Our dispatch and records customers number forms by hand and want a desk stamp that counts for them. We need a hand numbering machine: press it on the page, and it prints a six-digit number and steps on.

1. The number must fit a form box 25 mm wide, with digits at least 4 mm high.
2. The user chooses how often each number prints before it changes: once, 2, 3, 4, 6 or 12 times, or without ever changing. Changing this takes no tool.
3. Any starting number can be set, digit by digit, with a simple pointed stick.
4. Numbers follow in order, with none skipped or repeated, however the user lets go. No digit may move while it touches the paper.
5. It inks itself for every print. The ink supply is changed without dismantling, with both hands free.
6. The user can see where the number will fall.
7. Reaching the paper takes no more than 50 N of hand force. A careless push of 150 N on top does no harm.
8. At rest it stands within 75 mm wide, 60 mm deep and 160 mm high, and weighs no more than 450 g.
9. It is used indoors, about 100 prints a working day for five years, or 125,000 prints. A drop of oil now and then is acceptable.
10. We expect to sell 30,000 a year. Factory cost should stay under 20 euros, with tooling spread over three years.

# The design

**From the page upwards**

The print fixes the first sizes. Six digits in 25 mm allow a pitch of about 4 mm. I take 3.8 mm, with wheels 2.3 mm wide, so the line is 5 × 3.8 + 2.3 = 21.3 mm long. Ten flats 11 mm from the wheel's axis are each 7.1 mm long. That gives 5 mm for a digit and leaves a notch between digits for the stick.

The type has to leave its ink, reach the paper and come back. Either the type turns over to meet a fixed pad, or the pad swings out of the way. A turning head would need a track in each leg, and the counting drive would have to work through the half turn. I let the pad swing: two links from the wheels' shaft push its holder round by about 100 degrees as the head goes down. With a stroke of 24 mm the shaft stands 24 + 11 = 35 mm above the page at rest.

The head hangs in an inverted U frame. A plunger runs through the crossbar, and bushes on the shaft's ends run in grooves in the legs. From the crossbar's guide down to the shaft is 30 mm at rest and 54 mm at the page, so an off-centre palm doesn't cock the head. The height adds up as frame 69.5, collar 3, stroke with 0.6 to spare, and knob 47.5 mm: 144.6 mm.

**Counting on the way up**

The stroke must also turn the units wheel by 36 degrees, but only after the type has left the paper. A link from the frame rocks a swing on the main shaft by 47.8 degrees. On the way down its pawl clicks back over one tooth; on the way up it drives. The pawl goes 6 degrees past the detent's hook, so 47.8 − 36 − 6 leaves 5.8 degrees of idle swing. That is used up in the first 1.5 mm of lift. The link lies level at rest, so the last 4 mm of lift turn the swing by only 2.3 degrees and the wheels have almost stopped when they meet the felt.

For the carry I consider pinions between neighbouring wheels, as in a mileage counter. They tie the wheels together, and the user could no longer set each digit freely. Instead, one pawl has six fingers, each 4 degrees shorter than the last. On the pawl's 12.7 mm arm that is 0.89 mm, more than the 0.6 mm tooth depth, so the units finger in an ordinary notch holds the others clear. Each ratchet has one deep notch, at 9, which lets the next finger in.

**Seven settings from three gears**

The repeats could come from five toothed discs, for 2, 3, 4, 6 and 12. At a pitch of 1.6 mm they would add 3.2 mm of width, which fits 75 mm, but also two more hardened discs to pay for. Three discs are enough. Each has twelve teeth, with a deep notch at every second, third or fourth. A selector finger, longer than the pawl's fingers, rides on a disc and holds the pawl out until it meets a deep notch. The finger is 1.7 mm wide. Set between two discs, it overlaps each by 0.55 mm and falls only when both have a notch: 2 and 3 give 6, and 3 and 4 give 12. Beside the discs it gives 1, and on the swing's cheek it keeps the pawl out for good. The user pinches a small lever, lifts the pawl plate and slides.

**Force and the lock**

The main spring has 1.1 mm wire, 12 mm outside diameter and 13 active turns. Its rate is 81,500 × 1.1⁴ / (8 × 10.9³ × 13) = 0.89 N/mm. Free it is 63.5 mm long and fitted 48.1 mm, so it lifts with 14 N at rest and 35 N at the paper. It also powers the count.

For changing ink and setting digits, a keyhole slide under the crossbar enters a neck in the plunger 23 mm down. The pad's case then slides off its holder and out through a notch in the back. A push on the locked knob ends on the collar, 0.3 mm before the neck's upper shoulder would reach the slide.

With 150 N at the page, the worst case for the main shaft is a central load between the yoke's walls: 150 × 36 / 4 = 1,350 N mm. On 3.95 mm diameter that is 223 MPa, easy for C45 hardened to 50 HRC. The yoke's 2 mm web sees about 140 MPa beside the plunger's hole, against 355 MPa yield.

**What 20 euros buys at 30,000 a year**

The frame needs legs, hood, ears for the pad and threads. Bent from sheet, it would need rails and ears added. I cast it in zinc, with 0.8 degrees of draft and walls under 5 mm, then mill the grooves. It has about 25 cm³, or 170 g, which 450 g allows; lighter aluminium isn't needed.

Yoke, swing, cover, base, pawl plate and pad holder are sheet steel from progressive dies, each of one thickness; the pivot holes of yoke and swing are reamed in line after bending. Ratchets, index gears and detents are blanked from spring steel instead of having cut teeth. Wheels are blanked from brass, with half-sheared pegs for their ratchets and rolled numerals. Plunger, pins, rods and the lock's two shoulder screws are cold headed. The brass collar is turned, the knob is moulded in ABS in two halves, and the index lever is metal injection moulded. The other screws, shims, E-rings, pawl rivets, curved washers and the knob's M5 insert are bought.

Assembly starts with small groups: ratchets on wheels, gears on their hub, pawl with selector. Wheels and gears are stacked in the swing on a dummy shaft, with end shims chosen to line the gears up with the scale. The main shaft pushes the dummy out as it goes through the yoke. Detents, comb spring, cover and bushes follow. The frame gets its collar, sleeve and lock slide. Then the head goes in from below with the pad hung on it, followed by the screws of the pad's pivots, the link's anchor rod, the main spring and knob, and last the base. The knob goes on dry, since thread locker cracks ABS.

**Against the brief**

1. Met: 21.3 mm line, 5 mm digits.
2. Met: all seven settings, by hand. Missed: the first number after a change may come short, since the discs start wherever they last stood. Will the buyer let the user stamp on scrap until the number steps, and then set the start?
3. Met: every wheel turns forward by itself under the stick. Letting the lock go counts once, so the user sets one number lower at setting 1, or puts the selector at 0 first.
4. Digits still on the paper: met, with 1.5 mm of lift first. Right order: missed in some cases. The pawl takes its next tooth about 1.5 mm before the type reaches the page, so a stroke broken off after that counts without a print, and so does letting the lock go after a change of ink, unless the selector stands at 0. A latch must keep the pawl out of the teeth until the type meets the page, and the lock must set it again, which also ends the detour in 3; its trip point, and how the lock up at the crossbar reaches it, have to be worked out. A number stamped while locking then comes again, so the user must lock on scrap. I estimate that very slippery teeth, at friction of 0.06 or less, can let a wheel run one digit too far if the knob is let fly, because nothing stops a wheel positively. A damper must slow the plunger's return, and tests must show that this ends the overrun without stalling the count. Dry teeth can leave a repeat one short or stall a long carry. It needs its oil. The latch and the damper aren't in the model that follows. Both hold up its release, and so does the test of the selector in 9.
5. Met: the felt is pressed 0.6 mm at rest, and still 0.3 mm at the higher edge of a digit that stands 6 degrees forward. The lock frees both hands.
6. Missed by one mark: six ticks on the base stand opposite the digits, but a seventh, 3.8 mm further left, marks a digit that never prints. It must go from the base plate. The ticks matter, because the gears push the line 2.65 mm off centre.
7. Hand force: met, at 35 N plus about 3 N for the count. The 150 N push: met by the sums for shaft and yoke; the plunger's M5 thread, the knob and its weld are to be tested with a push on the knob's edge.
8. Met: 64.4 × 50.7 × 144.6 mm over the screw heads, and an estimated 365 to 385 g.
9. Missed by my estimate in the repeat settings, and at setting 1 too if the knob is let fly every time; the rest to be tested. I expect about a million counts when each number prints once, but perhaps only 100,000 in the repeat settings without a harder surface on the selector's finger and discs, which may fall short. So the discs are hardened to 60 HRC and the finger's end to 55 HRC, and the slider is blackened, since nickel plating would be a softer skin. I can't work out how much life that adds, so the repeat settings count as missed until a test over 125,000 prints at setting 12 shows otherwise. Dry teeth shorten the life in every setting, and a knob let fly every time could break the units finger after some 2,500 returns. The damper must prevent that too, tested over 125,000 such returns at setting 1.
10. Not costed. The cast frame, blanked teeth and three-gear selector serve it. Before release, pieces, assembly and tooling, the last spread over 90,000 machines, must be added up against the 20 euros.

design.py (build123d, millimetres) builds the pieces and their assembly, and ends with product, the parts list, where each made piece names the folder of its shop programs. Part 1 of 2:

FILE: design.py
"""Hand numbering machine: six wheels, seven repeat settings, self-inking."""
from math import acos, asin, atan2, cos, degrees, dist, radians, sin, tan

from build123d import *


def polar(r, angle, about=(0, 0)):
    return about[0] + r * cos(radians(angle)), about[1] + r * sin(radians(angle))


def toward(a, b):
    return degrees(atan2(b[1] - a[1], b[0] - a[0]))


# Pairs are (y, z). The pieces of the head have the main shaft as their origin.
STROKE, SHAFT_Z = 24, 35  # the type meets the paper after this stroke
OVERTRAVEL = 0.6  # left between knob and collar then, so that the hand's force goes into the print
M2, M25, M5 = 2, 2.5, 5
PLAY = 0.05  # comes off each shaft that runs in a reamed hole
GRIP, KNURL = 0.05, 0.08  # go on each plain and each knurled shaft that is pressed in
LOOSE = 0.1  # goes on each punched hole that a pin passes
SHAFT_END_PLAY, ANCHOR_END_PLAY = 0.4, 0.3  # at each end of the sawn main shaft and of the headed anchor rod

# Frame and base
DRAFT, STOCK = 0.8, 0.3
FRAME_W, FRAME_D, FRAME_H, FRAME_R, LEG, BAR_Z, FOOT_R = 58.3, 23.6, 69.5, 7, 4.8, 65, 1.5
HOOD_W, HOOD_FRONT, HOOD_Z, HOOD_SIDE = 42.6, 9.5, 25.5, 2
HOOD_BACK, HOOD_TOP, HOOD_WALL, EAR_W = 25, 66, 1.5, 6.6
PAD_WAY_W, PAD_WAY_Z = 37, 31  # the pad case comes out through this notch while the head is locked down
GROOVE_W, GROOVE_X, GROOVE_TOP, GROOVE_RUNOUT = 6, 26.1, 38.5, 8
BASE_T, BASE_R, BASE_D, BASE_X, BASE_RIM, LUG_W = 1, 0.6, 34, 29.1, 4.5, 6.4
BASE_SCREW_Y, BASE_SCREW_Z = 6.2, 6.8
WINDOW_W, WINDOW_D, LOBE_L, LOBE_W = 32, 15.4, 39.4, 5.6
TICK_W, TICK_DEPTH, BASE_TICK_L, BASE_TICK_Y = 0.6, 0.25, 4, -10.7

# Collar, plunger, knob
COLLAR_D, COLLAR_RIM, COLLAR_H, STEM_D, SLEEVE_L = 20.5, 1.3, 3, 15, 27
SLEEVE_WALL, SEAT_D, SPIGOT_H, PLUNGER_D = 1, 12, 4.5, 8
FLANGE_D, TENON, PEEN_D, PEEN_H, STUD_L, NECK_D = 10.4, 4.5, 7, 0.8, 8, 6.4
KNOB_D, KNOB_NECK, KNOB_H, CAP_H, KNOB_RIM = 39, 20.4, 29, 18.5, FRAME_H + COLLAR_H + STROKE + OVERTRAVEL
KNOB_WAIST, KNOB_FLARE, SEAM = (10.5, 8.5), (14.3, 17.7), 0.25  # pairs: radius, height
KNOB_WALL, KNOB_BORE, BORE_H, BOSS_D, LIP, LIP_H, RIBS = 2, 16.2, 28, 12, 1, 1.5, 6
INSERT_D, INSERT_L, INSERT_PROUD = 7, 9.5, 0.3  # knurled insert M5, moulded in; the plunger's shoulder seats on its brass
INSERT_MOUTH = (5.3, 1.2)  # diameter, depth: clears the run-out of the plunger's thread
BOSS_H = INSERT_L - INSERT_PROUD
SPRING_D, SPRING_WIRE, SPRING_COILS, SPRING_FREE = 12, 1.1, 13, 63.5
SPRING_Z = FRAME_H + COLLAR_H + SPIGOT_H
ROOF_Z = KNOB_RIM + BORE_H

# Lock
LOCK_T, LOCK_R, LOCK_W, LOCK_H, LOCK_Y, LOCK_NOTCH = 1, 0.8, 20, 5.7, -12.5, 3
LOCK_TRAVEL, LOCK_AT, LOCK_SCREW_X, LOCK_BACK, RELIEF_D, RELIEF_L = 2.5, 23, 9, 6.5, 2.2, 0.8
SHOULDER_D, WASHER_GAP, LOCK_HEAD_D, LOCK_HEAD_H, LOCK_THREAD_L, DRIVER_SLOT = 3, 0.6, 5.5, 1.3, 4, 0.6
WASHER_D, WASHER_BORE, WASHER_T, WASHER_H = 7, 3.2, 0.15, 0.9  # curved spring washer; its height is the free one
NECK_W = STROKE + OVERTRAVEL - LOCK_AT + LOCK_T + 0.3  # a push on the locked knob doesn't reach the slide

# Yoke and cover
YOKE_T, YOKE_R, YOKE_X, YOKE_D, YOKE_TOP, YOKE_FOOT = 2, 1.6, 19, 19, 26.5, -8.5
COVER_T, COVER_R, COVER_Y, COVER_FOOT, COVER_TOP = 1, 0.5, -26, 4, 22.5
BROW_R, BROW_ANGLE, BROW_L, BROW_END_W, OPENING_W, OPENING_TOP = 2.5, 86, 12.7, 31.6, 33.4, 14.2
COVER_SCREW, STAY_SCREW, COVER_SIDE_Y = (-6, 20), (-1, 20), -15  # the stay screw, on the left, keeps the cover from tipping

# Wheels, ratchets and index gears
SHAFT_D, SHAFT_POINT, DIGITS, WHEELS, WHEEL_W, RATCHET_T, TYPE_R, TYPE_H = 4, 1.5, 10, 6, 2.3, 1.2, 11, 5
SHIM_D, SHIM_T = 8, 0.3  # DIN 988; those at the stack's ends are chosen to line the gears up with the scale and leave PLAY
PEG_D, PEG_H, PEGS = 2.5, 1.1, [polar(5.5, 75), polar(6, 220)]  # unevenly placed, so that a ratchet goes on one way only
TIP_R, ROOT_R, UNDERCUT, LAND = 10.2, 9.6, 0.7, 2  # the last two in degrees
# Points of a notch are (radius, degrees behind the tooth's face). A deep one: the two ends of its floor, and the middle of its ramp
RATCHET_LEDGE, GULLET, RATCHET_DEEP = 7, (8.7, 24.5), [(5.15, 3.5), (5.15, 12), (7.4, 21)]
GEAR_LEDGE, GEAR_DEEP = 18, [(4.3, 6.5), (4.3, 17.5), (7.4, 20)]
# The pawl leaves a tooth here, so far beyond its detent's hook. The feeler takes its next tooth just after the finger
DRIVE_ANGLE, OVERRUN, GEAR_OVERRUN = 228, 6, 13
PRINT_ANGLE, GEAR_ANGLE = DRIVE_ANGLE - OVERRUN, DRIVE_ANGLE - GEAR_OVERRUN
GEAR_T, GEAR_TEETH, SPACER_T, SPACER_D, FLANGE_L = 1, 12, 0.6, 8.2, 2
HEXAGON, HEXAGON_D, HEXAGON_AT = 5.5, 6, 18
RIM_D, RIM_T, RIM_BORE, RIM_ROOT = 6.8, 0.6, 4.4, 1  # staked from it
WHEEL_GAP, GEAR_PITCH, CLUSTER_L = RATCHET_T + SHIM_T, GEAR_T + SPACER_T, 3 * GEAR_T + 2 * SPACER_T
WHEEL_PITCH, SWING_T, SWING_X = WHEEL_W + WHEEL_GAP, 1.5, YOKE_X - YOKE_T - SHIM_T - PLAY
UNITS_X = SWING_X - SWING_T - PLAY - SHIM_T - WHEEL_GAP
WHEEL_X = [UNITS_X - k * WHEEL_PITCH for k in range(WHEELS)]  # right-hand faces
GAP_X = [x + WHEEL_GAP / 2 for x in WHEEL_X]  # fingers and detents run here
GEAR_X = [WHEEL_X[-1] - WHEEL_W - RIM_T - GEAR_T / 2 - k * GEAR_PITCH for k in range(3)]  # middles of gears 4, 3, 2
STACK_SHIM_X = [UNITS_X + WHEEL_GAP, *[x + RATCHET_T for x in WHEEL_X], GEAR_X[2] - GEAR_T / 2 - FLANGE_L - SHIM_T]

# Swing and pawl
SWING_R, SWING_TOP, SWING_FOOT, WEB_FRONT, WEB_BACK = 0.8, 7.5, -2, -19, -15.2
SWING_HUB_R, CAM_R, CAM_END, CRANK_R, CRANK_ANGLE, CRANK_EYE_R = 4.5, 9.7, 240, 12.3, 149, 2.4
ROD_D, PAWL_PIVOT, CLIP_GROOVE, CLIP_T = 2, (-14.8, 2.4), 1.5, 0.4  # grooves for E-rings DIN 6799 1.5
PLATE_T, PLATE_X, PLATE_FOOT, KNUCKLE_R, KNUCKLE_ANGLE = 0.8, (-13.8, SWING_X - SWING_T - PLAY), -7.3, 1.05, 280
NOTCH_X, NOTCH_Z, RIVET_X, RIVET_Z, RIVET_D = (-8.8, 9.6), 0.6, (-5.3, 12.4), -4.6, 1.6
SCALE_Z, SCALE_TICK_L, SCALE_DEPTH, SCALE_V = -3.9, 2, 0.5, 60
GUIDE_T, GUIDE_W = 0.9, 4.4
PAWL_T, PAWL_R, PAWL_TOP, PAWL_FOOT = 0.6, 0.9, -1, -10
FINGER_W, FINGER_ROOT_Y, FINGER_KNEE_Y, FINGER_TIP = 1, -12.8, -11.8, polar(9.8, DRIVE_ANGLE - UNDERCUT / 3)
UNITS_FINGER_W, FINGER_ROOT_R = 1.35, 0.6  # the units finger works at every stroke, and is wider toward the swing's cheek
STEP, FEELER_LEAD = 4, 4.8  # degrees of the pawl from finger to finger, and from the units finger to the feeler
FINGER_ARM = dist(PAWL_PIVOT, FINGER_TIP)
PLATE_BACK = PAWL_PIVOT[0] - KNUCKLE_R
PLATE_FACE = PLATE_BACK - PLATE_T
CRANK = polar(CRANK_R, CRANK_ANGLE)
CRANK_PIN = (CRANK[0], CRANK[1] + SHAFT_Z)
RIVET_GRIP = PLATE_T + GUIDE_T + PAWL_T
COIL_GAP, HOOK_R, HOOK_LEAN, PAWL_COIL_X = 0.05, 0.85, 30, -7
PAWL_LEGS_AT = (270 - HOOK_LEAN, 55)
# wire, radius, degrees wound, first leg, last leg, hook over the plate's face
PAWL_COIL = (0.7, 1.45, 20 * 360 + PAWL_LEGS_AT[1] - PAWL_LEGS_AT[0], 1.7, 3.7, 3.6)
PAWL_CLIP_X = PLATE_X[0] - PLAY - CLIP_T  # the rod is pressed in until its ring leaves the plate this play

# Selector: each setting's distance from "1". The pawl plate is tilted out by the lever while it is moved.
SETTINGS = {n: k * GEAR_PITCH for n, k in ((0, -1), (1, 0), (2, 1), (6, 1.5), (3, 2), (12, 2.5), (4, 3))}
SLIDER_T, SLIDER_R, PRONG_W, PRONG_END, FEELER_W, FEELER_RELIEF, SLIDER_STEP = 0.8, 1.2, 1.6, 6, 1.7, 1.2, -3.2
LEVER_SLOPE, LEVER_L, LEVER_W, LEVER_T, POINT_L, POINT_W, POINT_T = 53, 13.5, 7.8, 1.2, 2.8, 0.7, 0.8
TAIL_L, TAIL_GAP, PIN_AT, PIN_EYE_R = 13, 4.6, 7.4, 1.6
PIN_D, PIN_TAIL_D, LUG_T, LUG_END, TOOTH_L, TOOTH_DEPTH, INDEX_SPLAY, PINCH = 1.6, 1.1, 0.9, 1.4, 0.5, 0.4, 12.5, 8
INDEX_COIL = (0.6, 1.2, 5.5 * 360 - 2 * INDEX_SPLAY, 4, 4, 0)
FEELER_X = GEAR_X[2] - SETTINGS[2]
POINT = (PLATE_FACE - PLAY, SCALE_Z + 0.3)  # the tooth under the pointer is wedged in a tick
# Origin at the pointer's tip, y along the lever, z out of its top face.
LEVER_PLANE = Plane((0, *POINT), x_dir=(-1, 0, 0), z_dir=(0, *polar(1, 90 + LEVER_SLOPE)))

# Detents
DETENT_T, INDEX_DETENT_T, DETENT_PIVOT, DETENT_EYE_R, HEEL, HEEL_R = 1, 1.2, (7.2, 12.6), 2.5, (-2.8, 11.6), 1.2
HOOK_PLAY, DETENT_LIFT = 0.2, -5.5  # degrees; at rest the pawl holds the units wheel past its hook, and so lifts its detent
DETENT_SPACER_D, DETENT_SPACER_L, DETENT_HEAD_D, DETENT_BOSS_R = 4.5, WHEEL_PITCH - DETENT_T - LOOSE, 3, 3
COMB_T, COMB_R, COMB_FRONT, COMB_BACK, COMB_SCREWS, LEAF_W, LEAF_SLOPE = 0.5, 2, 5.4, 12.2, [(-7, 7.4), (12, 7.4)], 3, 32
COMB_SLOT_W, COMB_SLOT_END = WHEEL_PITCH - LEAF_W, 9  # the slots end round, in front of the yoke's back edge, over which the leaves bend
LEAF_OPENED = 7  # free, the leaves point so many degrees further down than they sit: about 2 into the heels
DETENT_X = [GAP_X[0] + DETENT_T / 2 - k * WHEEL_PITCH for k in range(WHEELS + 1)]  # right-hand faces; the last is the index detent's
DETENT_CLIP_X = DETENT_X[-1] - INDEX_DETENT_T - LOOSE - CLIP_T

# Links and pad, heights from the floor
PAD_PIVOT, PAD_PIN, LINK_ANCHOR = (13.6, 22), (7.1, 22), (14, CRANK_PIN[1])
PIVOT_D, PIVOT_EYE_R, SINK_D, ANCHOR_HEAD_D, ANCHOR_HEAD_H = 3.5, 3, 3.8, 3.5, 0.8  # sunk for ISO 7046 M2
LINK_T, LINK_X, PAD_LINK_W, DRIVE_LINK_W, JOURNAL_D = 1.2, 19.3, 6.6, 5.6, 3
STUD_HEAD_D, STUD_HEAD_H, STUD_PEEN_D, STUD_PEEN_H = 4.8, 1, 3, 0.4
HOLDER_T, HOLDER_R, HOLDER_X, HOLDER_Z, HOLDER_FRONT, ARM_R = 1.2, 0.8, 18.9, 16.7, -6, 2.8
CASE_T, CASE_R, CASE_W, CASE_D, CASE_H, CASE_END_W, FELT_T, FELT_GRIP = 0.4, 0.4, 33.6, 11.2, 4.8, 5, 6.3, 0.5
TONGUE_W, TONGUE_END, TONGUE_FLAT, TONGUE_GRIP, LIP_L, LIP_ANGLE = 15, -2.5, 3, 0.04, 3.2, 50
CASE_Z = HOLDER_Z + HOLDER_T
STUD_HEAD_X = LINK_X + LINK_T + 0.2
BUSH_X = LINK_X + LINK_T + LOOSE
SHAFT_L = 2 * (GROOVE_X - SHAFT_END_PLAY)
# Shoulder rivets: diameters of tail, journal, head and set end; lengths of journal and head; what the tail grips
LINK_RIVET = (ROD_D, JOURNAL_D - PLAY, STUD_HEAD_D, STUD_PEEN_D, STUD_HEAD_X - HOLDER_X, STUD_HEAD_H, HOLDER_T)
DRIVE_STUD = (ROD_D, JOURNAL_D - PLAY, STUD_HEAD_D, STUD_PEEN_D, STUD_HEAD_X - SWING_X, STUD_HEAD_H, SWING_T)
INDEX_PIN = (PIN_TAIL_D - PLAY, PIN_D - PLAY, 2.4, 2, LEVER_W - SLIDER_T + LOOSE, 0.5, SLIDER_T)

UP = (Align.CENTER, Align.CENTER, Align.MIN)
DOWN = (Align.CENTER, Align.CENTER, Align.MAX)


def block(a0, a1, b0, b1, mode=Mode.ADD):
    """A rectangle between two pairs of limits."""
    with Locations(((a0 + a1) / 2, (b0 + b1) / 2)):
        Rectangle(abs(a1 - a0), abs(b1 - b0), mode=mode)


def bent(points, t, r):
    """The section of a strip t thick along a centre line, bent at inside radius r."""
    with BuildSketch() as section:
        with BuildLine():
            FilletPolyline(points, radius=r + t / 2)
        trace(line_width=t)
    return section.sketch


def channel(half, floor, end, t, r):
    """The section of a U: outer half width, outer face of its web, end of its legs."""
    x, z = half - t / 2, floor + (t / 2 if end > floor else -t / 2)
    return bent([(-x, end), (-x, z), (x, z), (x, end)], t, r)


def corners(*points):
    """The sketch's vertices nearest to these points."""
    return [vertices().sort_by_distance((*p, 0))[0] for p in points]


def turned(*profile):
    """A piece of revolution about z, from (radius, z) corners."""
    with BuildPart() as part:
        with BuildSketch(Plane.XZ):
            Polygon(*profile, align=None)
        revolve()
    return part.part


def across(x, at=(0, 0), angle=0, way=1):
    """Puts a piece's z along the product's x (or -x), at (y, z), its x turned by angle from y."""
    return Plane((x, *at), (0, *polar(1, angle)), (way, 0, 0)).location


def drafted(width, y0, y1, top, radius):
    """A block with the frame's draft, from its feet up, rounded along its two top edges."""
    with BuildPart() as part:
        with BuildSketch(Plane.XY.offset(BASE_T)):
            block(-width / 2, width / 2, y0, y1)
        extrude(amount=top - BASE_T, taper=DRAFT)
        fillet(edges().filter_by(Axis.Y).group_by(Axis.Z)[-1], radius)
    return part.part


def hood_x(z):
    """Half the room inside the hood at height z."""
    return HOOD_W / 2 - (z - BASE_T) * tan(radians(DRAFT))


EAR_X, ANCHOR_X = hood_x(HOOD_Z), hood_x(LINK_ANCHOR[1]) + HOOD_SIDE + ANCHOR_END_PLAY  # inside of the ears; the anchor rod's head and ring


def frame_outside():
    with BuildPart() as part:
        add(drafted(FRAME_W, -FRAME_D / 2, FRAME_D / 2, FRAME_H, FRAME_R))
        fillet(edges().group_by(Axis.Z)[0], FOOT_R)
        fillet([e for e in edges().filter_by(Axis.Y, reverse=True) if e.center().Z > BASE_T + 2 * FOOT_R], 0.5)
        add(drafted(HOOD_W + 2 * HOOD_SIDE, 0, HOOD_BACK, HOOD_TOP, 3))
    return part.part


def frame_inside():
    with BuildPart() as part:
        add(drafted(FRAME_W - 2 * LEG, -FRAME_D, HOOD_FRONT, BAR_Z, 1))
        add(drafted(FRAME_W - 2 * LEG, 0, 2 * HOOD_BACK, HOOD_Z, 1.5))
        add(drafted(PAD_WAY_W, 0, 2 * HOOD_BACK, PAD_WAY_Z, 3))
        add(drafted(HOOD_W, 0, HOOD_BACK - HOOD_WALL, HOOD_TOP - HOOD_WALL, 1.5))
        add(drafted(2 * (GROOVE_X - STOCK), STOCK - GROOVE_W / 2, GROOVE_W / 2 - STOCK, GROOVE_TOP + 2, 1))
        with Locations((0, 0, BAR_Z)):
            Cone(SEAT_D / 2 - STOCK, SEAT_D / 2 - STOCK - 0.2, FRAME_H - BAR_Z, align=UP)
    return part.part


def frame_casting():
    with BuildPart() as part:
        add(frame_outside())
        add(frame_inside(), mode=Mode.SUBTRACT)
        with BuildPart() as ears:  # for the pad holder's pivots
            with BuildSketch(Plane.XY.offset(HOOD_Z)):
                with Locations((0, PAD_PIVOT[0])), GridLocations(2 * EAR_X + HOOD_SIDE, 0, 2, 1):
                    Rectangle(HOOD_SIDE, EAR_W)
            extrude(amount=HOOD_Z - PAD_PIVOT[1] + EAR_W / 2, dir=(0, 0, -1), taper=DRAFT)
            fillet(ears.edges().filter_by(Axis.X).group_by(Axis.Z)[0], 3)
    return part.part


def make_frame():
    with BuildPart() as part:
        add(frame_casting())
        with BuildSketch(Plane.XZ):  # guide grooves
            block(-GROOVE_X, GROOVE_X, 0, GROOVE_TOP + GROOVE_RUNOUT)
            fillet(vertices().group_by(Axis.Y)[-1], GROOVE_RUNOUT)
        extrude(amount=GROOVE_W / 2, both=True, mode=Mode.SUBTRACT)
        with BuildSketch(Plane.XY.offset(BAR_Z)):
            Circle(SEAT_D / 2)
            with GridLocations(2 * LOCK_SCREW_X, 0, 2, 1):
                Circle(M2 / 2)
        extrude(amount=FRAME_H - BAR_Z, mode=Mode.SUBTRACT)
        with Locations((0, 0, BAR_Z)), GridLocations(2 * LOCK_SCREW_X, 0, 2, 1):  # clears the run-out of the lock screws
            Cylinder(RELIEF_D / 2, RELIEF_L, align=UP, mode=Mode.SUBTRACT)
        with BuildSketch(Plane.YZ):
            with Locations((-BASE_SCREW_Y, BASE_SCREW_Z), (BASE_SCREW_Y, BASE_SCREW_Z)):
                Circle(M25 / 2)
            with Locations(LINK_ANCHOR):
                Circle(ROD_D / 2)
        extrude(amount=FRAME_W, both=True, mode=Mode.SUBTRACT)
        with Locations([across(s * (EAR_X + HOOD_SIDE), PAD_PIVOT, way=s) for s in (1, -1)]):
            CounterSinkHole(2.2 / 2, SINK_D / 2, HOOD_SIDE + 1, 90)
    return part.part


BASE_TICKS = [(UNITS_X - WHEEL_W / 2 - k * WHEEL_PITCH, BASE_TICK_Y) for k in range(WHEELS + 1)]


def make_base_plate():
    with BuildPart() as part:
        with BuildSketch(Plane.XZ):
            add(channel(BASE_X + BASE_T, 0, BASE_SCREW_Z + LUG_W, BASE_T, BASE_R))
        extrude(amount=BASE_D / 2, both=True)
        with BuildSketch(Plane.YZ):
            block(-BASE_D / 2, BASE_D / 2, 0, BASE_RIM)
            fillet(vertices().group_by(Axis.Y)[-1], 1.5)
            with Locations((-BASE_SCREW_Y, BASE_SCREW_Z), (BASE_SCREW_Y, BASE_SCREW_Z)):
                Circle(LUG_W / 2)
                Rectangle(LUG_W, BASE_SCREW_Z, align=(Align.CENTER, Align.MAX))
                Circle(2.9 / 2, mode=Mode.SUBTRACT)
        extrude(amount=FRAME_W, both=True, mode=Mode.INTERSECT)
        with BuildSketch():  # print window, with a tongue at each end of the type line
            Rectangle(WINDOW_W, WINDOW_D)
            with GridLocations(0, WINDOW_D - LOBE_W, 1, 2):
                SlotOverall(LOBE_L, LOBE_W)
        extrude(amount=BASE_T, mode=Mode.SUBTRACT)
        with BuildSketch(Plane.XY.offset(BASE_T)), Locations(BASE_TICKS):
            SlotOverall(BASE_TICK_L, TICK_W, rotation=90)
        extrude(amount=-TICK_DEPTH, taper=45, mode=Mode.SUBTRACT)
    return part.part


# (radius, z) from the top of the spigot down to the end of the seat, which backs the lock slide; z = 0 is the top of the frame
COLLAR_PROFILE = [
    (STEM_D / 2 - SLEEVE_WALL - 0.3, COLLAR_H + SPIGOT_H), (STEM_D / 2 - SLEEVE_WALL + GRIP / 2, COLLAR_H + SPIGOT_H - 0.6),
    (STEM_D / 2 - SLEEVE_WALL + GRIP / 2, COLLAR_H), (STEM_D / 2 + 1, COLLAR_H), (COLLAR_D / 2, COLLAR_RIM), (COLLAR_D / 2, 0),
    ((SEAT_D + GRIP) / 2, 0), ((SEAT_D + GRIP) / 2, BAR_Z - FRAME_H + 0.8), (SEAT_D / 2 - 0.3, BAR_Z - FRAME_H + PLAY)]

def make_collar():
    return turned((PLUNGER_D / 2, COLLAR_PROFILE[0][1]), *COLLAR_PROFILE, (PLUNGER_D / 2, COLLAR_PROFILE[-1][1]))


def tube(outer, inner, length):
    with BuildPart() as part:
        Cylinder(outer / 2, length, align=UP)
        Hole(inner / 2)
    return part.part


def make_sleeve():
    return tube(STEM_D, STEM_D - 2 * SLEEVE_WALL, SLEEVE_L)


def make_main_spring():
    return tube(SPRING_D, SPRING_D - 2 * SPRING_WIRE, ROOF_Z - SPRING_Z)


YOKE_Z = SHAFT_Z + YOKE_TOP  # the plunger's origin
FLANGE_H, SHOULDER_H = BAR_Z - LOCK_T - YOKE_Z, ROOF_Z - INSERT_PROUD - YOKE_Z

NECK_H = FLANGE_H + LOCK_AT


def plunger_blank(tenon_length):
    r = (PLUNGER_D - LOOSE) / 2  # with room for its plating
    with BuildPart() as part:
        add(turned((0, 0), (FLANGE_D / 2, 0), (FLANGE_D / 2, FLANGE_H), (r, FLANGE_H), (r, NECK_H), (NECK_D / 2, NECK_H),
                   (NECK_D / 2, NECK_H + NECK_W), (r, NECK_H + NECK_W), (r, SHOULDER_H), (M5 / 2, SHOULDER_H),
                   (M5 / 2, SHOULDER_H + STUD_L), (0, SHOULDER_H + STUD_L)))
        Box(TENON, TENON, tenon_length, align=DOWN)  # square, so that the knob can be screwed on
    return part.part


def make_plunger():
    with BuildPart() as part:
        add(plunger_blank(YOKE_T))
        with Locations((0, 0, -YOKE_T)):
            Cylinder(PEEN_D / 2, PEEN_H, align=DOWN)
    return part.part


def knob_outside():
    with BuildPart() as part:
        with BuildSketch(Plane.XZ):
            with BuildLine():
                neck = Line((KNOB_NECK / 2, 0), KNOB_WAIST)
                flare = TangentArc(KNOB_WAIST, KNOB_FLARE, tangent=neck % 1)
                TangentArc(KNOB_FLARE, (KNOB_D / 2, KNOB_H), tangent=flare % 1)
                Polyline((KNOB_D / 2, KNOB_H), (0, KNOB_H), (0, 0), (KNOB_NECK / 2, 0))
            make_face()
            fillet(corners((KNOB_NECK / 2, 0)), 0.5)
        revolve()
    return part.part


def make_knob_body():
    lip_r, tube_r, floor = KNOB_D / 2 - KNOB_WALL, KNOB_BORE / 2 + 1.5, 15
    with BuildPart() as part:
        add(knob_outside())
        add(turned((0, KNOB_H), (lip_r + LIP, KNOB_H), (lip_r + LIP - 0.05, KNOB_H + LIP_H), (0, KNOB_H + LIP_H)))
        with BuildPart(mode=Mode.SUBTRACT):  # ribbed pocket round the bore
            with BuildSketch(Plane.XZ):
                with BuildLine():
                    Polyline((lip_r - 0.05, KNOB_H), (lip_r, KNOB_H + LIP_H), (tube_r - 0.3, KNOB_H + LIP_H), (tube_r, floor), (tube_r + 1.2, floor), (13, 19.1))
                    RadiusArc((13, 19.1), (lip_r - 0.05, KNOB_H), -19)
                make_face()
            revolve()
            with BuildSketch(Plane.XY.offset(floor)), PolarLocations(KNOB_D / 4, RIBS):
                Rectangle(KNOB_D / 2, 1.3)
            extrude(amount=BORE_H - floor, taper=0.6, mode=Mode.SUBTRACT)
        add(turned((0, BORE_H), (BOSS_D / 2, BORE_H), (BOSS_D / 2 - 0.2, BORE_H + BOSS_H), (0, BORE_H + BOSS_H)))
        add(turned((0, 0), (KNOB_BORE / 2, 0), (KNOB_BORE / 2 - 0.3, BORE_H), (0, BORE_H)), mode=Mode.SUBTRACT)
        with Locations((0, 0, BORE_H + BOSS_H)):
            Hole(INSERT_D / 2)
    return part.part


def make_knob_cap():
    """Drawn as welded: the ridge that melts in the seam is left out"""
    r, skirt = KNOB_D / 2, KNOB_D / 2 - KNOB_WALL + LIP + 0.05
    dome = (r * r + CAP_H * CAP_H) / (2 * CAP_H)
    with BuildPart() as part:
        with BuildSketch(Plane.XZ):
            with Locations((0, CAP_H - dome)):
                Circle(dome)
                Circle(dome - KNOB_WALL, mode=Mode.SUBTRACT)
            block(0, r, 0, CAP_H, Mode.INTERSECT)
            Polygon((0, 0), (skirt, 0), (skirt - 0.1, LIP_H + 0.1), (0, LIP_H + 0.1), align=None, mode=Mode.SUBTRACT)
            chamfer(corners((r, 0)), SEAM)
        revolve()
    return part.part


def make_lock_slide():
    """z = 0 is the underside of the crossbar."""
    wing = LOCK_SCREW_X + SHOULDER_D / 2 + 2.5
    with BuildPart() as part:
        with BuildSketch(Plane.YZ):
            y, z = LOCK_Y + LOCK_T / 2, -LOCK_T / 2
            add(bent([(0, z), (y, z), (y, LOCK_H - LOCK_T)], LOCK_T, LOCK_R))
        extrude(amount=LOCK_W / 2, both=True)
        with BuildSketch():
            block(-wing - LOCK_TRAVEL, wing, -LOCK_BACK, LOCK_BACK)
            fillet(vertices(), 2)
        extrude(amount=-LOCK_T)
        with BuildSketch():  # keyhole and guide slots
            Circle(PLUNGER_D / 2 + 0.2)
            with Locations((-LOCK_TRAVEL / 2, 0)):
                SlotCenterToCenter(LOCK_TRAVEL, NECK_D + 0.3)
                with GridLocations(2 * LOCK_SCREW_X, 0, 2, 1):
                    SlotCenterToCenter(LOCK_TRAVEL - LOOSE, SHOULDER_D + LOOSE)
        extrude(amount=-LOCK_T, mode=Mode.SUBTRACT)
        with BuildSketch(Plane.XZ.offset(-LOCK_Y)):  # notch through the bend
            block(-LOCK_NOTCH / 2, LOCK_NOTCH / 2, -LOCK_T, LOCK_R + 0.3)
            fillet(vertices().group_by(Axis.Y)[-1], 0.6)
        extrude(amount=-3, mode=Mode.SUBTRACT)
    return part.part


def make_lock_screw():
    """z = 0 is the shoulder that seats on the crossbar."""
    head = LOCK_T + WASHER_GAP
    with BuildPart() as part:
        add(turned((0, -LOCK_THREAD_L), (M2 / 2, -LOCK_THREAD_L), (M2 / 2, 0), (SHOULDER_D / 2, 0), (SHOULDER_D / 2, head),
                   (LOCK_HEAD_D / 2, head), (LOCK_HEAD_D / 2, head + LOCK_HEAD_H), (0, head + LOCK_HEAD_H)))
        with Locations((0, 0, head + LOCK_HEAD_H)):
            Box(LOCK_HEAD_D, DRIVER_SLOT, DRIVER_SLOT, align=DOWN, mode=Mode.SUBTRACT)
    return part.part


def make_yoke():
    with BuildPart() as part:
        with BuildSketch(Plane.XZ):
            add(channel(YOKE_X, YOKE_TOP, YOKE_FOOT, YOKE_T, YOKE_R))
        extrude(amount=YOKE_D, both=True)
        with BuildSketch(Plane.YZ):
            block(-YOKE_D / 2, YOKE_D / 2, YOKE_FOOT, YOKE_TOP)
            fillet(corners((YOKE_D / 2, YOKE_FOOT)), -YOKE_FOOT)  # the pad holder rolls round this corner
            fillet(corners((-YOKE_D / 2, YOKE_FOOT)), 2)
            Circle(SHAFT_D / 2, mode=Mode.SUBTRACT)
            with Locations(DETENT_PIVOT):
                Circle(DETENT_BOSS_R)
                Circle(ROD_D / 2, mode=Mode.SUBTRACT)
            with Locations(COVER_SCREW):
                Circle(M2 / 2, mode=Mode.SUBTRACT)
        extrude(amount=YOKE_X, both=True, mode=Mode.INTERSECT)
        with BuildSketch(Plane.YZ), Locations(STAY_SCREW):
            Circle(M2 / 2)
        extrude(amount=-YOKE_X, mode=Mode.SUBTRACT)
        with BuildSketch(Plane.YZ):  # way for the drive stud, and seat for the detent rod's head
            with BuildLine(mode=Mode.PRIVATE):
                way = CenterArc((0, 0), CRANK_R, 93, 77)
            SlotArc(way, JOURNAL_D + 0.6)
            with Locations(DETENT_PIVOT):
                Circle(DETENT_HEAD_D / 2)
        extrude(amount=YOKE_X, dir=(1, 0, 0), mode=Mode.SUBTRACT)
        with BuildSketch(Plane.XY.offset(YOKE_TOP)):
            Rectangle(TENON + LOOSE, TENON + LOOSE)
            with Locations(COMB_SCREWS):
                Circle(M2 / 2)
        extrude(amount=-YOKE_T, mode=Mode.SUBTRACT)
    return part.part


def make_cover():
    face_x, eye = YOKE_X - COVER_R, COVER_TOP - COVER_SCREW[1]
    with BuildPart() as part:
        with BuildSketch():  # face and sides
            add(channel(YOKE_X + COVER_T, COVER_Y, COVER_SCREW[0], COVER_T, COVER_R))
        extrude(amount=COVER_TOP)
        with BuildSketch(Plane.YZ):
            block(COVER_Y, COVER_SIDE_Y, COVER_FOOT, COVER_TOP)
            block(COVER_Y, COVER_SCREW[0], COVER_TOP - 2 * eye, COVER_TOP)
            fillet(corners((COVER_SIDE_Y, COVER_FOOT), (COVER_SIDE_Y, COVER_TOP - 2 * eye)), 2)
        extrude(amount=FRAME_W, both=True, mode=Mode.INTERSECT)
        for x, screws in ((YOKE_X, [COVER_SCREW]), (-YOKE_X - COVER_T, [COVER_SCREW, STAY_SCREW])):
            with BuildSketch(Plane.YZ.offset(x)):
                SlotCenterPoint((screws[-1][0] - 3, screws[-1][1]), screws[-1], 2 * eye)
            extrude(amount=COVER_T)
            with BuildSketch(Plane.YZ.offset(x)), Locations(screws):
                Circle(2.4 / 2)
            extrude(amount=COVER_T, mode=Mode.SUBTRACT)
        with BuildSketch(Plane.XZ):  # opening for the pawl plate
            block(-OPENING_W / 2, OPENING_W / 2, 0, OPENING_TOP)
            fillet(vertices().group_by(Axis.Y)[-1], 1)
            block(-face_x, face_x, 0, COVER_FOOT + 1)
        extrude(amount=-COVER_Y, mode=Mode.SUBTRACT)
        with BuildSketch(Plane.XY.offset(COVER_TOP)):  # brow
            block(-face_x, face_x, COVER_Y, COVER_Y + COVER_T)
        centre = (COVER_Y + COVER_T + BROW_R, COVER_TOP)
        revolve(axis=Axis((0, *centre), (-1, 0, 0)), revolution_arc=BROW_ANGLE)
        with BuildSketch(Plane((0, *polar(BROW_R, 180 - BROW_ANGLE, centre)), (1, 0, 0), (0, *polar(1, 180 - BROW_ANGLE)))):
            Polygon((face_x, 0), (face_x, 2), (BROW_END_W / 2, BROW_L), (-BROW_END_W / 2, BROW_L), (-face_x, 2), (-face_x, 0))
        extrude(amount=COVER_T)
    return part.part


def rod(rounds, point, groove=None):
    """Along z: rounds of (diameter, z of their end) from 0; the last is pointed. A groove for an E-ring begins at this z."""
    d, length = rounds[-1]
    with BuildPart() as part:
        for size, end in rounds:
            Cylinder(size / 2, min(end, length - point), align=UP)
        with Locations((0, 0, length)):
            Cone(d / 2, d / 2 - point / 4, point, align=DOWN)
        if groove:
            add(Pos(0, 0, groove) * tube(d + 1, CLIP_GROOVE, CLIP_T + LOOSE), mode=Mode.SUBTRACT)
    return part.part


def make_main_shaft():
    return rod([(SHAFT_D - PLAY, SHAFT_L)], SHAFT_POINT)


# The first round of the pawl rod and of the detent rod is knurled, and is pressed in flush
PAWL_ROD = ([(ROD_D + KNURL, SWING_T), (ROD_D - PLAY, 2 * SWING_X)], 0.5, SWING_X + PAWL_CLIP_X)
DETENT_ROD = ([(DETENT_HEAD_D + KNURL, YOKE_T), (DETENT_HEAD_D - PLAY, YOKE_X - DETENT_X[0] - PLAY), (ROD_D - PLAY, 2 * YOKE_X)],
              0.8, YOKE_X - DETENT_CLIP_X - CLIP_T - LOOSE)
ANCHOR_ROD = ([(ANCHOR_HEAD_D, ANCHOR_HEAD_H), (ROD_D - PLAY, ANCHOR_HEAD_H + 2 * ANCHOR_X + 3)], 1.6, ANCHOR_HEAD_H + 2 * ANCHOR_X - LOOSE / 2)


def make_pawl_rod():
    return rod(*PAWL_ROD)


def make_detent_rod():
    return rod(*DETENT_ROD)


def make_anchor_rod():
    """Lies in both walls of the hood. It is drawn out to take the head from the frame."""
    return rod(*ANCHOR_ROD)


PIVOT_L, PIVOT_FLANGE_L = EAR_X - HOLDER_X + HOLDER_T, EAR_X - HOLDER_X - LOOSE


def make_pad_pivot():
    """Tapped through; a screw draws its flange against the frame's ear. Its journal ends flush with the holder's arm."""
    with BuildPart() as part:
        Cylinder(STUD_HEAD_D / 2, PIVOT_FLANGE_L, align=UP)
        Cylinder((PIVOT_D - LOOSE) / 2, PIVOT_L, align=UP)
        Hole(M2 / 2)
    return part.part


def make_guide_bush():
    return tube(GROOVE_W - LOOSE, SHAFT_D + LOOSE, GROOVE_X - LOOSE - BUSH_X)


def wheel_blank(bore):
    """Ten lands at the height of the type, with notches for the stylus. The numerals are lettering and are left off"""
    with BuildPart() as part:
        with BuildSketch():
            RegularPolygon(TYPE_R, DIGITS, major_radius=False, rotation=270 - PRINT_ANGLE + 180 / DIGITS)
            with Locations(vertices()):
                Circle(TYPE_R * tan(radians(180 / DIGITS)) - TYPE_H / 2, mode=Mode.SUBTRACT)
            Circle(bore / 2, mode=Mode.SUBTRACT)
        extrude(amount=-WHEEL_W)
    return part.part


def make_number_wheel():
    with BuildPart() as part:
        add(wheel_blank(SHAFT_D))
        for z, mode in ((0, Mode.ADD), (-WHEEL_W, Mode.SUBTRACT)):  # half-sheared pegs, pressed into the ratchet
            with BuildSketch(Plane.XY.offset(z)), Locations(PEGS):
                Circle((PEG_D + KNURL) / 2)
            extrude(amount=PEG_H, mode=mode)
    return part.part


def hexagon(play=0):
    with BuildSketch() as outline:
        RegularPolygon((HEXAGON + play) / 2, 6, major_radius=False)
        Circle((HEXAGON_D + play) / 2, mode=Mode.INTERSECT)
    return outline.sketch


def hub_blank(length):
    """Before its end is staked. The end is bored wider, so that staking leaves the bearing alone."""
    with BuildPart() as part:
        Cylinder(SPACER_D / 2, FLANGE_L, align=DOWN)
        extrude(hexagon(), length)
        with Locations((0, 0, length)):
            CounterBoreHole(SHAFT_D / 2, RIM_BORE / 2, length - CLUSTER_L + RIM_ROOT)
    return part.part


def make_index_hub():
    """Its end is staked over the three index gears, which turn as one."""
    with BuildPart() as part:
        add(hub_blank(CLUSTER_L))
        add(Pos(0, 0, CLUSTER_L) * tube(RIM_D, RIM_BORE, RIM_T))
    return part.part


def toothed(teeth, ledge, gullet, deep_every, deep):
    """Undercut teeth. Behind each face lies a ledge for the finger, or a deep notch whose face follows the finger's way in."""
    pitch = 360 / teeth
    with BuildSketch() as outline:
        with BuildLine():
            for k in range(teeth):
                face = -k * pitch
                root = Line(polar(TIP_R, face - UNDERCUT), polar(ROOT_R, face)) @ 1
                crest = CenterArc((0, 0), TIP_R, face - pitch - UNDERCUT, LAND) @ 1
                if k % deep_every:
                    Polyline(CenterArc((0, 0), ROOT_R, face, -ledge) @ 1, *[polar(r, face - a) for r, a in gullet], crest)
                else:
                    corner, foot, middle = (polar(r, face - a) for r, a in deep)
                    RadiusArc(root, corner, -FINGER_ARM)
                    Line(corner, foot)
                    ThreePointArc(foot, middle, crest)
        make_face()
    return outline.sketch


def make_ratchet():
    with BuildPart() as part:
        with BuildSketch():
            add(toothed(DIGITS, RATCHET_LEDGE, [GULLET], DIGITS, RATCHET_DEEP))
            Circle((SHAFT_D + LOOSE) / 2, mode=Mode.SUBTRACT)
            with Locations(PEGS):
                Circle(PEG_D / 2, mode=Mode.SUBTRACT)
        extrude(amount=RATCHET_T, dir=(0, 0, 1))
    return part.part


def on_hub(outline, thickness):
    with BuildPart() as part:
        with BuildSketch():
            add(outline)
            add(hexagon(PLAY), HEXAGON_AT, mode=Mode.SUBTRACT)
        extrude(amount=thickness, dir=(0, 0, 1))
    return part.part


def make_index_gear(repeats):
    return on_hub(toothed(GEAR_TEETH, GEAR_LEDGE, [], repeats, GEAR_DEEP), GEAR_T)


def make_gear_spacer():
    return on_hub(Circle(SPACER_D / 2), SPACER_T)


def shoe(face, teeth, belly_r, apex, thickness):
    """Hooks three teeth behind the one at this angle. Its flank bears on the next crest, and draws the wheel back to the hook, over a deep notch too."""
    pitch = 360 / teeth
    face -= 3 * pitch
    hook, crest, (r, behind) = face - UNDERCUT - HOOK_PLAY, face - pitch - UNDERCUT + LAND, apex
    nose, chin = polar(ROOT_R + 0.05, hook + 0.4), polar(TIP_R + 0.3, hook - 0.2)
    with BuildPart() as part:
        with BuildSketch():
            with BuildLine():
                belly = ThreePointArc(nose, polar(belly_r, face - behind / 2), polar(r, face - behind))
                flank = ThreePointArc(belly @ 1, polar((r + TIP_R) / 2, (face - behind + crest) / 2), polar(TIP_R, crest))
                Polyline(flank @ 1, polar(TIP_R + 0.6, crest - 6), polar(DETENT_EYE_R, 265, DETENT_PIVOT), polar(DETENT_EYE_R, 105, DETENT_PIVOT),
                         polar(HEEL_R, 105, HEEL), polar(HEEL_R, 160, HEEL), chin, nose)
            make_face()
            with Locations(HEEL):
                Circle(HEEL_R)
            with Locations(DETENT_PIVOT):
                Circle(DETENT_EYE_R)
                Circle((ROD_D + PLAY) / 2, mode=Mode.SUBTRACT)
        extrude(amount=thickness, dir=(0, 0, -1))
    return part.part


def make_detent():
    return shoe(PRINT_ANGLE, DIGITS, ROOT_R - 0.1, (GULLET[0] + 0.1, GULLET[1]), DETENT_T)


def make_index_detent():
    return shoe(GEAR_ANGLE, GEAR_TEETH, ROOT_R + 0.1, (ROOT_R + 0.1, GEAR_LEDGE), INDEX_DETENT_T)


def make_detent_spacer():
    return tube(DETENT_SPACER_D, ROD_D + LOOSE, DETENT_SPACER_L)


def make_comb_spring():
    """Screwed on the yoke. Its leaves reach round the yoke's back edge, and each presses on a detent's heel."""
    y, z = COMB_BACK - COMB_T / 2, YOKE_TOP + COMB_T / 2
    heel = polar(HEEL_R + COMB_T / 2, 90 + LEAF_SLOPE, HEEL)
    leaf = bent([(COMB_FRONT, z), (y, z), (y, heel[1] + (y - heel[0]) * tan(radians(LEAF_SLOPE))), polar(-1, LEAF_SLOPE, heel)], COMB_T, COMB_R)
    with BuildPart() as part:
        for x in DETENT_X:
            with BuildSketch(Plane.YZ.offset(x)):
                add(leaf)
            extrude(amount=LEAF_W, dir=(-1, 0, 0))
        with BuildSketch(Plane.XY.offset(YOKE_TOP)):
            block(DETENT_X[-1] - LEAF_W, DETENT_X[0], COMB_FRONT, YOKE_D / 2)
        extrude(amount=COMB_T)
        with BuildSketch(Plane.XY.offset(YOKE_TOP)):
            with Locations(COMB_SCREWS):
                Circle(2.2 / 2)
            with Locations([(x + COMB_SLOT_W / 2, COMB_SLOT_END + COMB_SLOT_W) for x in DETENT_X[1:]]):
                SlotOverall(2 * COMB_SLOT_W, COMB_SLOT_W, rotation=90)
        extrude(amount=COMB_T, mode=Mode.SUBTRACT)
    return part.part

def make_swing():
    bend_z, ear = SWING_TOP - SWING_T - SWING_R, CRANK[0] - CRANK_EYE_R
    with BuildPart() as part:
        with BuildSketch(Plane.YZ.offset(SWING_X - SWING_T)):  # cheek; its cam props the pawl at setting 0
            with BuildLine():
                start = 180 - degrees(asin(SWING_FOOT / CAM_R))
                cam = CenterArc((0, 0), CAM_R, start, CAM_END - start)
                Polyline(cam @ 1, polar(SWING_HUB_R, 305), polar(SWING_HUB_R, 65), polar(CRANK_EYE_R, 65, CRANK), (ear, CRANK[1]),
                         (ear, bend_z - 0.6), (WEB_BACK, bend_z - 0.6), (WEB_BACK, bend_z), (WEB_FRONT, bend_z), (WEB_FRONT, SWING_FOOT), cam @ 0)
            make_face()
            fillet(corners((WEB_FRONT, SWING_FOOT), polar(CAM_R, CAM_END)), 1)
            Circle(SWING_HUB_R)
            with Locations(CRANK):
                Circle(CRANK_EYE_R)
            Circle(SHAFT_D / 2, mode=Mode.SUBTRACT)
            with Locations(PAWL_PIVOT, CRANK):
                Circle(ROD_D / 2, mode=Mode.SUBTRACT)
        extrude(amount=SWING_T, dir=(1, 0, 0))
        mirror(about=Plane.YZ)
        with BuildSketch(Plane.XZ.offset(-WEB_BACK)):
            add(channel(SWING_X, SWING_TOP, bend_z - 0.5, SWING_T, SWING_R))
        extrude(amount=WEB_BACK - WEB_FRONT, dir=(0, -1, 0))
    return part.part


RIVETS = [(x, RIVET_Z) for x in RIVET_X]
SCALE_TICKS = [(x, SCALE_Z) for x in SETTINGS.values()]

def make_pawl_plate():
    with BuildPart() as part:
        with BuildSketch(Plane.XZ.offset(-PLATE_BACK)):
            block(*PLATE_X, PLATE_FOOT, PAWL_PIVOT[1])
            block(*NOTCH_X, NOTCH_Z, PAWL_PIVOT[1], Mode.SUBTRACT)
            fillet(corners((NOTCH_X[0], NOTCH_Z), (NOTCH_X[1], NOTCH_Z), (PLATE_X[0], PLATE_FOOT), (PLATE_X[1], PLATE_FOOT)), 0.5)
            with Locations(RIVETS):
                Circle((RIVET_D + LOOSE) / 2, mode=Mode.SUBTRACT)
        extrude(amount=PLATE_T)
        with BuildSketch(Plane.XY.offset(PAWL_PIVOT[1])):  # two knuckles, curled round the rod
            for xs in zip(PLATE_X, NOTCH_X):
                block(*xs, PLATE_FACE, PLATE_BACK)
        revolve(axis=Axis((0, *PAWL_PIVOT), (-1, 0, 0)), revolution_arc=KNUCKLE_ANGLE)
        with BuildSketch(Plane.XZ.offset(-PLATE_FACE)), Locations(SCALE_TICKS):
            SlotOverall(SCALE_TICK_L, TICK_W, rotation=90)
        extrude(amount=-SCALE_DEPTH, taper=SCALE_V / 2, mode=Mode.SUBTRACT)
    return part.part


def make_guide_strip():
    """Riveted between plate and pawl; the slider's fork runs on it."""
    span = RIVET_X[1] - RIVET_X[0]
    with BuildPart() as part:
        with BuildSketch():
            SlotCenterToCenter(span, GUIDE_W)
            with GridLocations(span, 0, 2, 1):
                Circle((RIVET_D + LOOSE) / 2, mode=Mode.SUBTRACT)
        extrude(amount=GUIDE_T)
    return part.part


def finger(y, t, r, lead):
    """The section of a finger: down at y, under the wheels' rim, and up into the ratchet, so many degrees ahead of the units finger."""
    edge = polar(FINGER_ARM, toward(PAWL_PIVOT, FINGER_TIP) + lead, PAWL_PIVOT)
    slope = toward((FINGER_KNEE_Y, PAWL_FOOT), edge)
    tip, z = polar(t / 2, slope + 90, edge), PAWL_FOOT + t / 2
    return bent([(y, RIVET_Z - GUIDE_W / 2), (y, z), (tip[0] - (tip[1] - z) / tan(radians(slope)), z), tip], t, r)


def make_drive_pawl():
    y, z = PLATE_BACK + GUIDE_T + PAWL_T / 2, PAWL_FOOT + PAWL_T / 2
    left, right = WHEEL_X[-1] - WHEEL_W, GAP_X[0] - FINGER_W / 2 + UNITS_FINGER_W
    with BuildPart() as part:
        with BuildSketch(Plane.YZ.offset(left)):
            add(bent([(y, PAWL_TOP), (y, z), (FINGER_ROOT_Y, z)], PAWL_T, PAWL_R))
        extrude(amount=right - left, dir=(1, 0, 0))
        for k, x in enumerate(GAP_X):
            with BuildSketch(Plane.YZ.offset(x - FINGER_W / 2)):
                add(finger(y, PAWL_T, PAWL_R, -k * STEP))
            extrude(amount=FINGER_W if k else UNITS_FINGER_W, dir=(1, 0, 0))
        fillet(edges().filter_by(Axis.Z).group_by(Axis.Y)[-1].sort_by(Axis.X)[1:], FINGER_ROOT_R)
        with BuildSketch(Plane.XZ.offset(-y)), Locations(RIVETS):
            Circle((RIVET_D + LOOSE) / 2)
        extrude(amount=PAWL_T, both=True, mode=Mode.SUBTRACT)
    return part.part


def make_slider():
    y, fork, tail = PLATE_BACK + GUIDE_T / 2, GUIDE_W + LOOSE, LEVER_W / 2 - SLIDER_T - SLIDER_R
    top, foot = RIVET_Z + fork / 2 + PRONG_W, RIVET_Z - fork / 2 - PRONG_W
    root = LEVER_PLANE.from_local_coords((0, PIN_AT, -TAIL_GAP - SLIDER_T / 2))
    relief = (FEELER_X + (FEELER_W + FEELER_RELIEF) / 2, PAWL_FOOT + SLIDER_T + SLIDER_R + 0.1)
    with BuildPart() as part:
        with BuildSketch(Plane.XZ.offset(-y)):
            block(SWING_T - SWING_X - SETTINGS[0], PRONG_END, foot, top)  # meets the swing at setting 0
            block(FEELER_X - FEELER_W / 2, 0, foot, SLIDER_STEP)
            block(-FRAME_W, relief[0] + FEELER_RELIEF / 2, foot, relief[1], Mode.SUBTRACT)  # relief for the feeler's bend, with a round end
            with Locations(relief):
                Circle(FEELER_RELIEF / 2, mode=Mode.SUBTRACT)
            with Locations((RIVET_X[0] - SETTINGS[4] + LOOSE / 2, RIVET_Z)):  # meets the guide strip at setting 4
                Circle(fork / 2, mode=Mode.SUBTRACT)
                Rectangle(FRAME_W, fork, align=(Align.MIN, Align.CENTER), mode=Mode.SUBTRACT)
        extrude(amount=SLIDER_T / 2, both=True)
        with BuildSketch(Plane.YZ.offset(FEELER_X)):  # rides on the index gears
            add(finger(y, SLIDER_T, SLIDER_R, FEELER_LEAD))
        extrude(amount=FEELER_W / 2, both=True)
        with BuildSketch(Plane.YZ):  # tail
            add(bent([(y, foot), (y, root.Z + (y - root.Y) * tan(radians(LEVER_SLOPE))), (root.Y, root.Z)], SLIDER_T, SLIDER_R))
        extrude(amount=tail, both=True)
        with BuildSketch(LEVER_PLANE.offset(-TAIL_GAP)):
            block(-tail, tail, PIN_AT, TAIL_L)
            fillet(vertices().group_by(Axis.Y)[-1], tail - 0.1)
        extrude(amount=-SLIDER_T)
        with BuildPart(mode=Mode.PRIVATE) as ears:  # for the pin
            with BuildSketch(Plane.XZ):
                add(channel(LEVER_W / 2, -TAIL_GAP / 2 - SLIDER_T, PIN_EYE_R, SLIDER_T, SLIDER_R))
            extrude(amount=PIN_EYE_R, both=True)
            fillet(edges().filter_by(Axis.X).group_by(Axis.Z)[-1], PIN_EYE_R - 0.1)
            Cylinder(PIN_TAIL_D / 2, LEVER_W, rotation=(0, 90, 0), mode=Mode.SUBTRACT)
            Cylinder(PIN_D / 2, LEVER_W, rotation=(0, 90, 0), align=UP, mode=Mode.SUBTRACT)
        add(LEVER_PLANE.location * Pos(0, PIN_AT, -TAIL_GAP / 2) * ears.part)
    return part.part


def lever_casting():
    """In the lever's plane."""
    with BuildPart() as part:
        with BuildSketch(), Locations((0, (LEVER_L + POINT_L) / 2)):
            SlotOverall(LEVER_L - POINT_L, LEVER_W, rotation=90)
        extrude(amount=LEVER_T, taper=3)
        fillet(edges().group_by(Axis.Z)[-1], 0.7)
        with BuildSketch():  # pointer
            with BuildLine():
                side = RadiusArc((POINT_W / 2, 0), (2.2, POINT_L + 1.5), -7)
                Polyline((0, 0), side @ 0)
                Polyline(side @ 1, (0, POINT_L + 1.5))
                mirror(about=Plane.YZ)
            make_face()
        extrude(amount=POINT_T, dir=(0, 0, 1))
        slope, flank = radians(LEVER_SLOPE), tan(radians(SCALE_V / 2))
        for y in (0, TOOTH_L):  # the tooth has the ticks' V, and its ridge lies along them
            ridge, h = TICK_W / 2 - TOOTH_DEPTH * flank, (TOOTH_DEPTH + PLAY + y * cos(slope)) / sin(slope)
            root = ridge + h * sin(slope) * flank
            with BuildSketch(Plane.XZ.offset(-y)):
                Polygon((ridge, -h), (root, 0), (-root, 0), (-ridge, -h), align=None)
        loft()
        with BuildSketch(), Locations((0, PIN_AT)), GridLocations(LEVER_W - 2 * (SLIDER_T + PLAY) - LUG_T, 0, 2, 1):
            Rectangle(LUG_T, 2 * PIN_EYE_R)
        extrude(amount=-TAIL_GAP / 2 - LUG_END, taper=0.5)
        fillet(edges().filter_by(Axis.X).group_by(Axis.Z)[0], LUG_END)
        with BuildSketch(), Locations((0, TAIL_L - 2)):  # ends the pinch
            Circle(0.9)
        extrude(amount=0.62 - TAIL_GAP, taper=2)
    return part.part


def make_index_lever():
    with BuildPart() as part:
        add(lever_casting())
        with Locations((0, PIN_AT, -TAIL_GAP / 2)):
            Cylinder(PIN_D / 2, LEVER_W, rotation=(0, 90, 0), mode=Mode.SUBTRACT)
    return part.part


def coil_path(wire, radius, angle, first, last, hook):
    """The centre line of a torsion spring about z: a leg, the coils, a leg."""
    with BuildLine() as path:
        coils = Helix(wire + COIL_GAP, (wire + COIL_GAP) * angle / 360, radius)
        knee = coils @ 0 - (coils % 0) * first
        tip = knee + polar(hook, HOOK_LEAN)
        if hook:
            FilletPolyline(tip, knee, coils @ 0, radius=HOOK_R)
        else:
            Line(knee, coils @ 0)
        end = Line(coils @ 1, coils @ 1 + (coils % 1) * last)
    return path.edges(), (tip, end @ 1)


def torsion_spring(wire, *sizes):
    with BuildPart() as part:
        for edge in coil_path(wire, *sizes)[0]:
            with BuildSketch(Plane(edge @ 0, z_dir=edge % 0)):
                Circle(wire / 2)
            sweep(path=edge, is_frenet=True)
    return part.part


def make_pawl_spring():
    return torsion_spring(*PAWL_COIL)


def make_index_spring():
    return torsion_spring(*INDEX_COIL)


def link(length, width, first_hole, second_hole):
    """Along x from its first hole."""
    with BuildPart() as part:
        with BuildSketch():
            with Locations((length / 2, 0)):
                SlotCenterToCenter(length, width)
            for x, d in ((0, first_hole), (length, second_hole)):
                with Locations((x, 0)):
                    Circle(d / 2, mode=Mode.SUBTRACT)
        extrude(amount=LINK_T)
    return part.part


def make_pad_link():
    return link(dist((0, SHAFT_Z), PAD_PIN), PAD_LINK_W, SHAFT_D, JOURNAL_D)


def make_drive_link():
    """Level at rest, so that the wheels have stopped when the pad lands."""
    return link(dist(CRANK_PIN, LINK_ANCHOR), DRIVE_LINK_W, JOURNAL_D, ROD_D)


def stud_profile(sizes, tail):
    """A shoulder rivet before it is set; z = 0 is the face that it seats on."""
    tail_d, journal_d, head_d, _, journal, head, _ = sizes
    return [(0, -tail), (tail_d / 2, -tail), (tail_d / 2, 0), (journal_d / 2, 0), (journal_d / 2, journal), (head_d / 2, journal),
            (head_d / 2, journal + head - 0.3), (head_d / 2 - 0.3, journal + head), (0, journal + head)]


def riveted(sizes):
    peen_d, grip = sizes[3], sizes[-1]
    with BuildPart() as part:
        add(turned(*stud_profile(sizes, grip)))
        with Locations((0, 0, -grip)):
            Cylinder(peen_d / 2, STUD_PEEN_H, align=DOWN)
    return part.part


def make_link_rivet():
    return riveted(LINK_RIVET)


def make_drive_stud():
    return riveted(DRIVE_STUD)


def make_index_pin():
    """Set on one ear only, so that the lever stays free."""
    return riveted(INDEX_PIN)
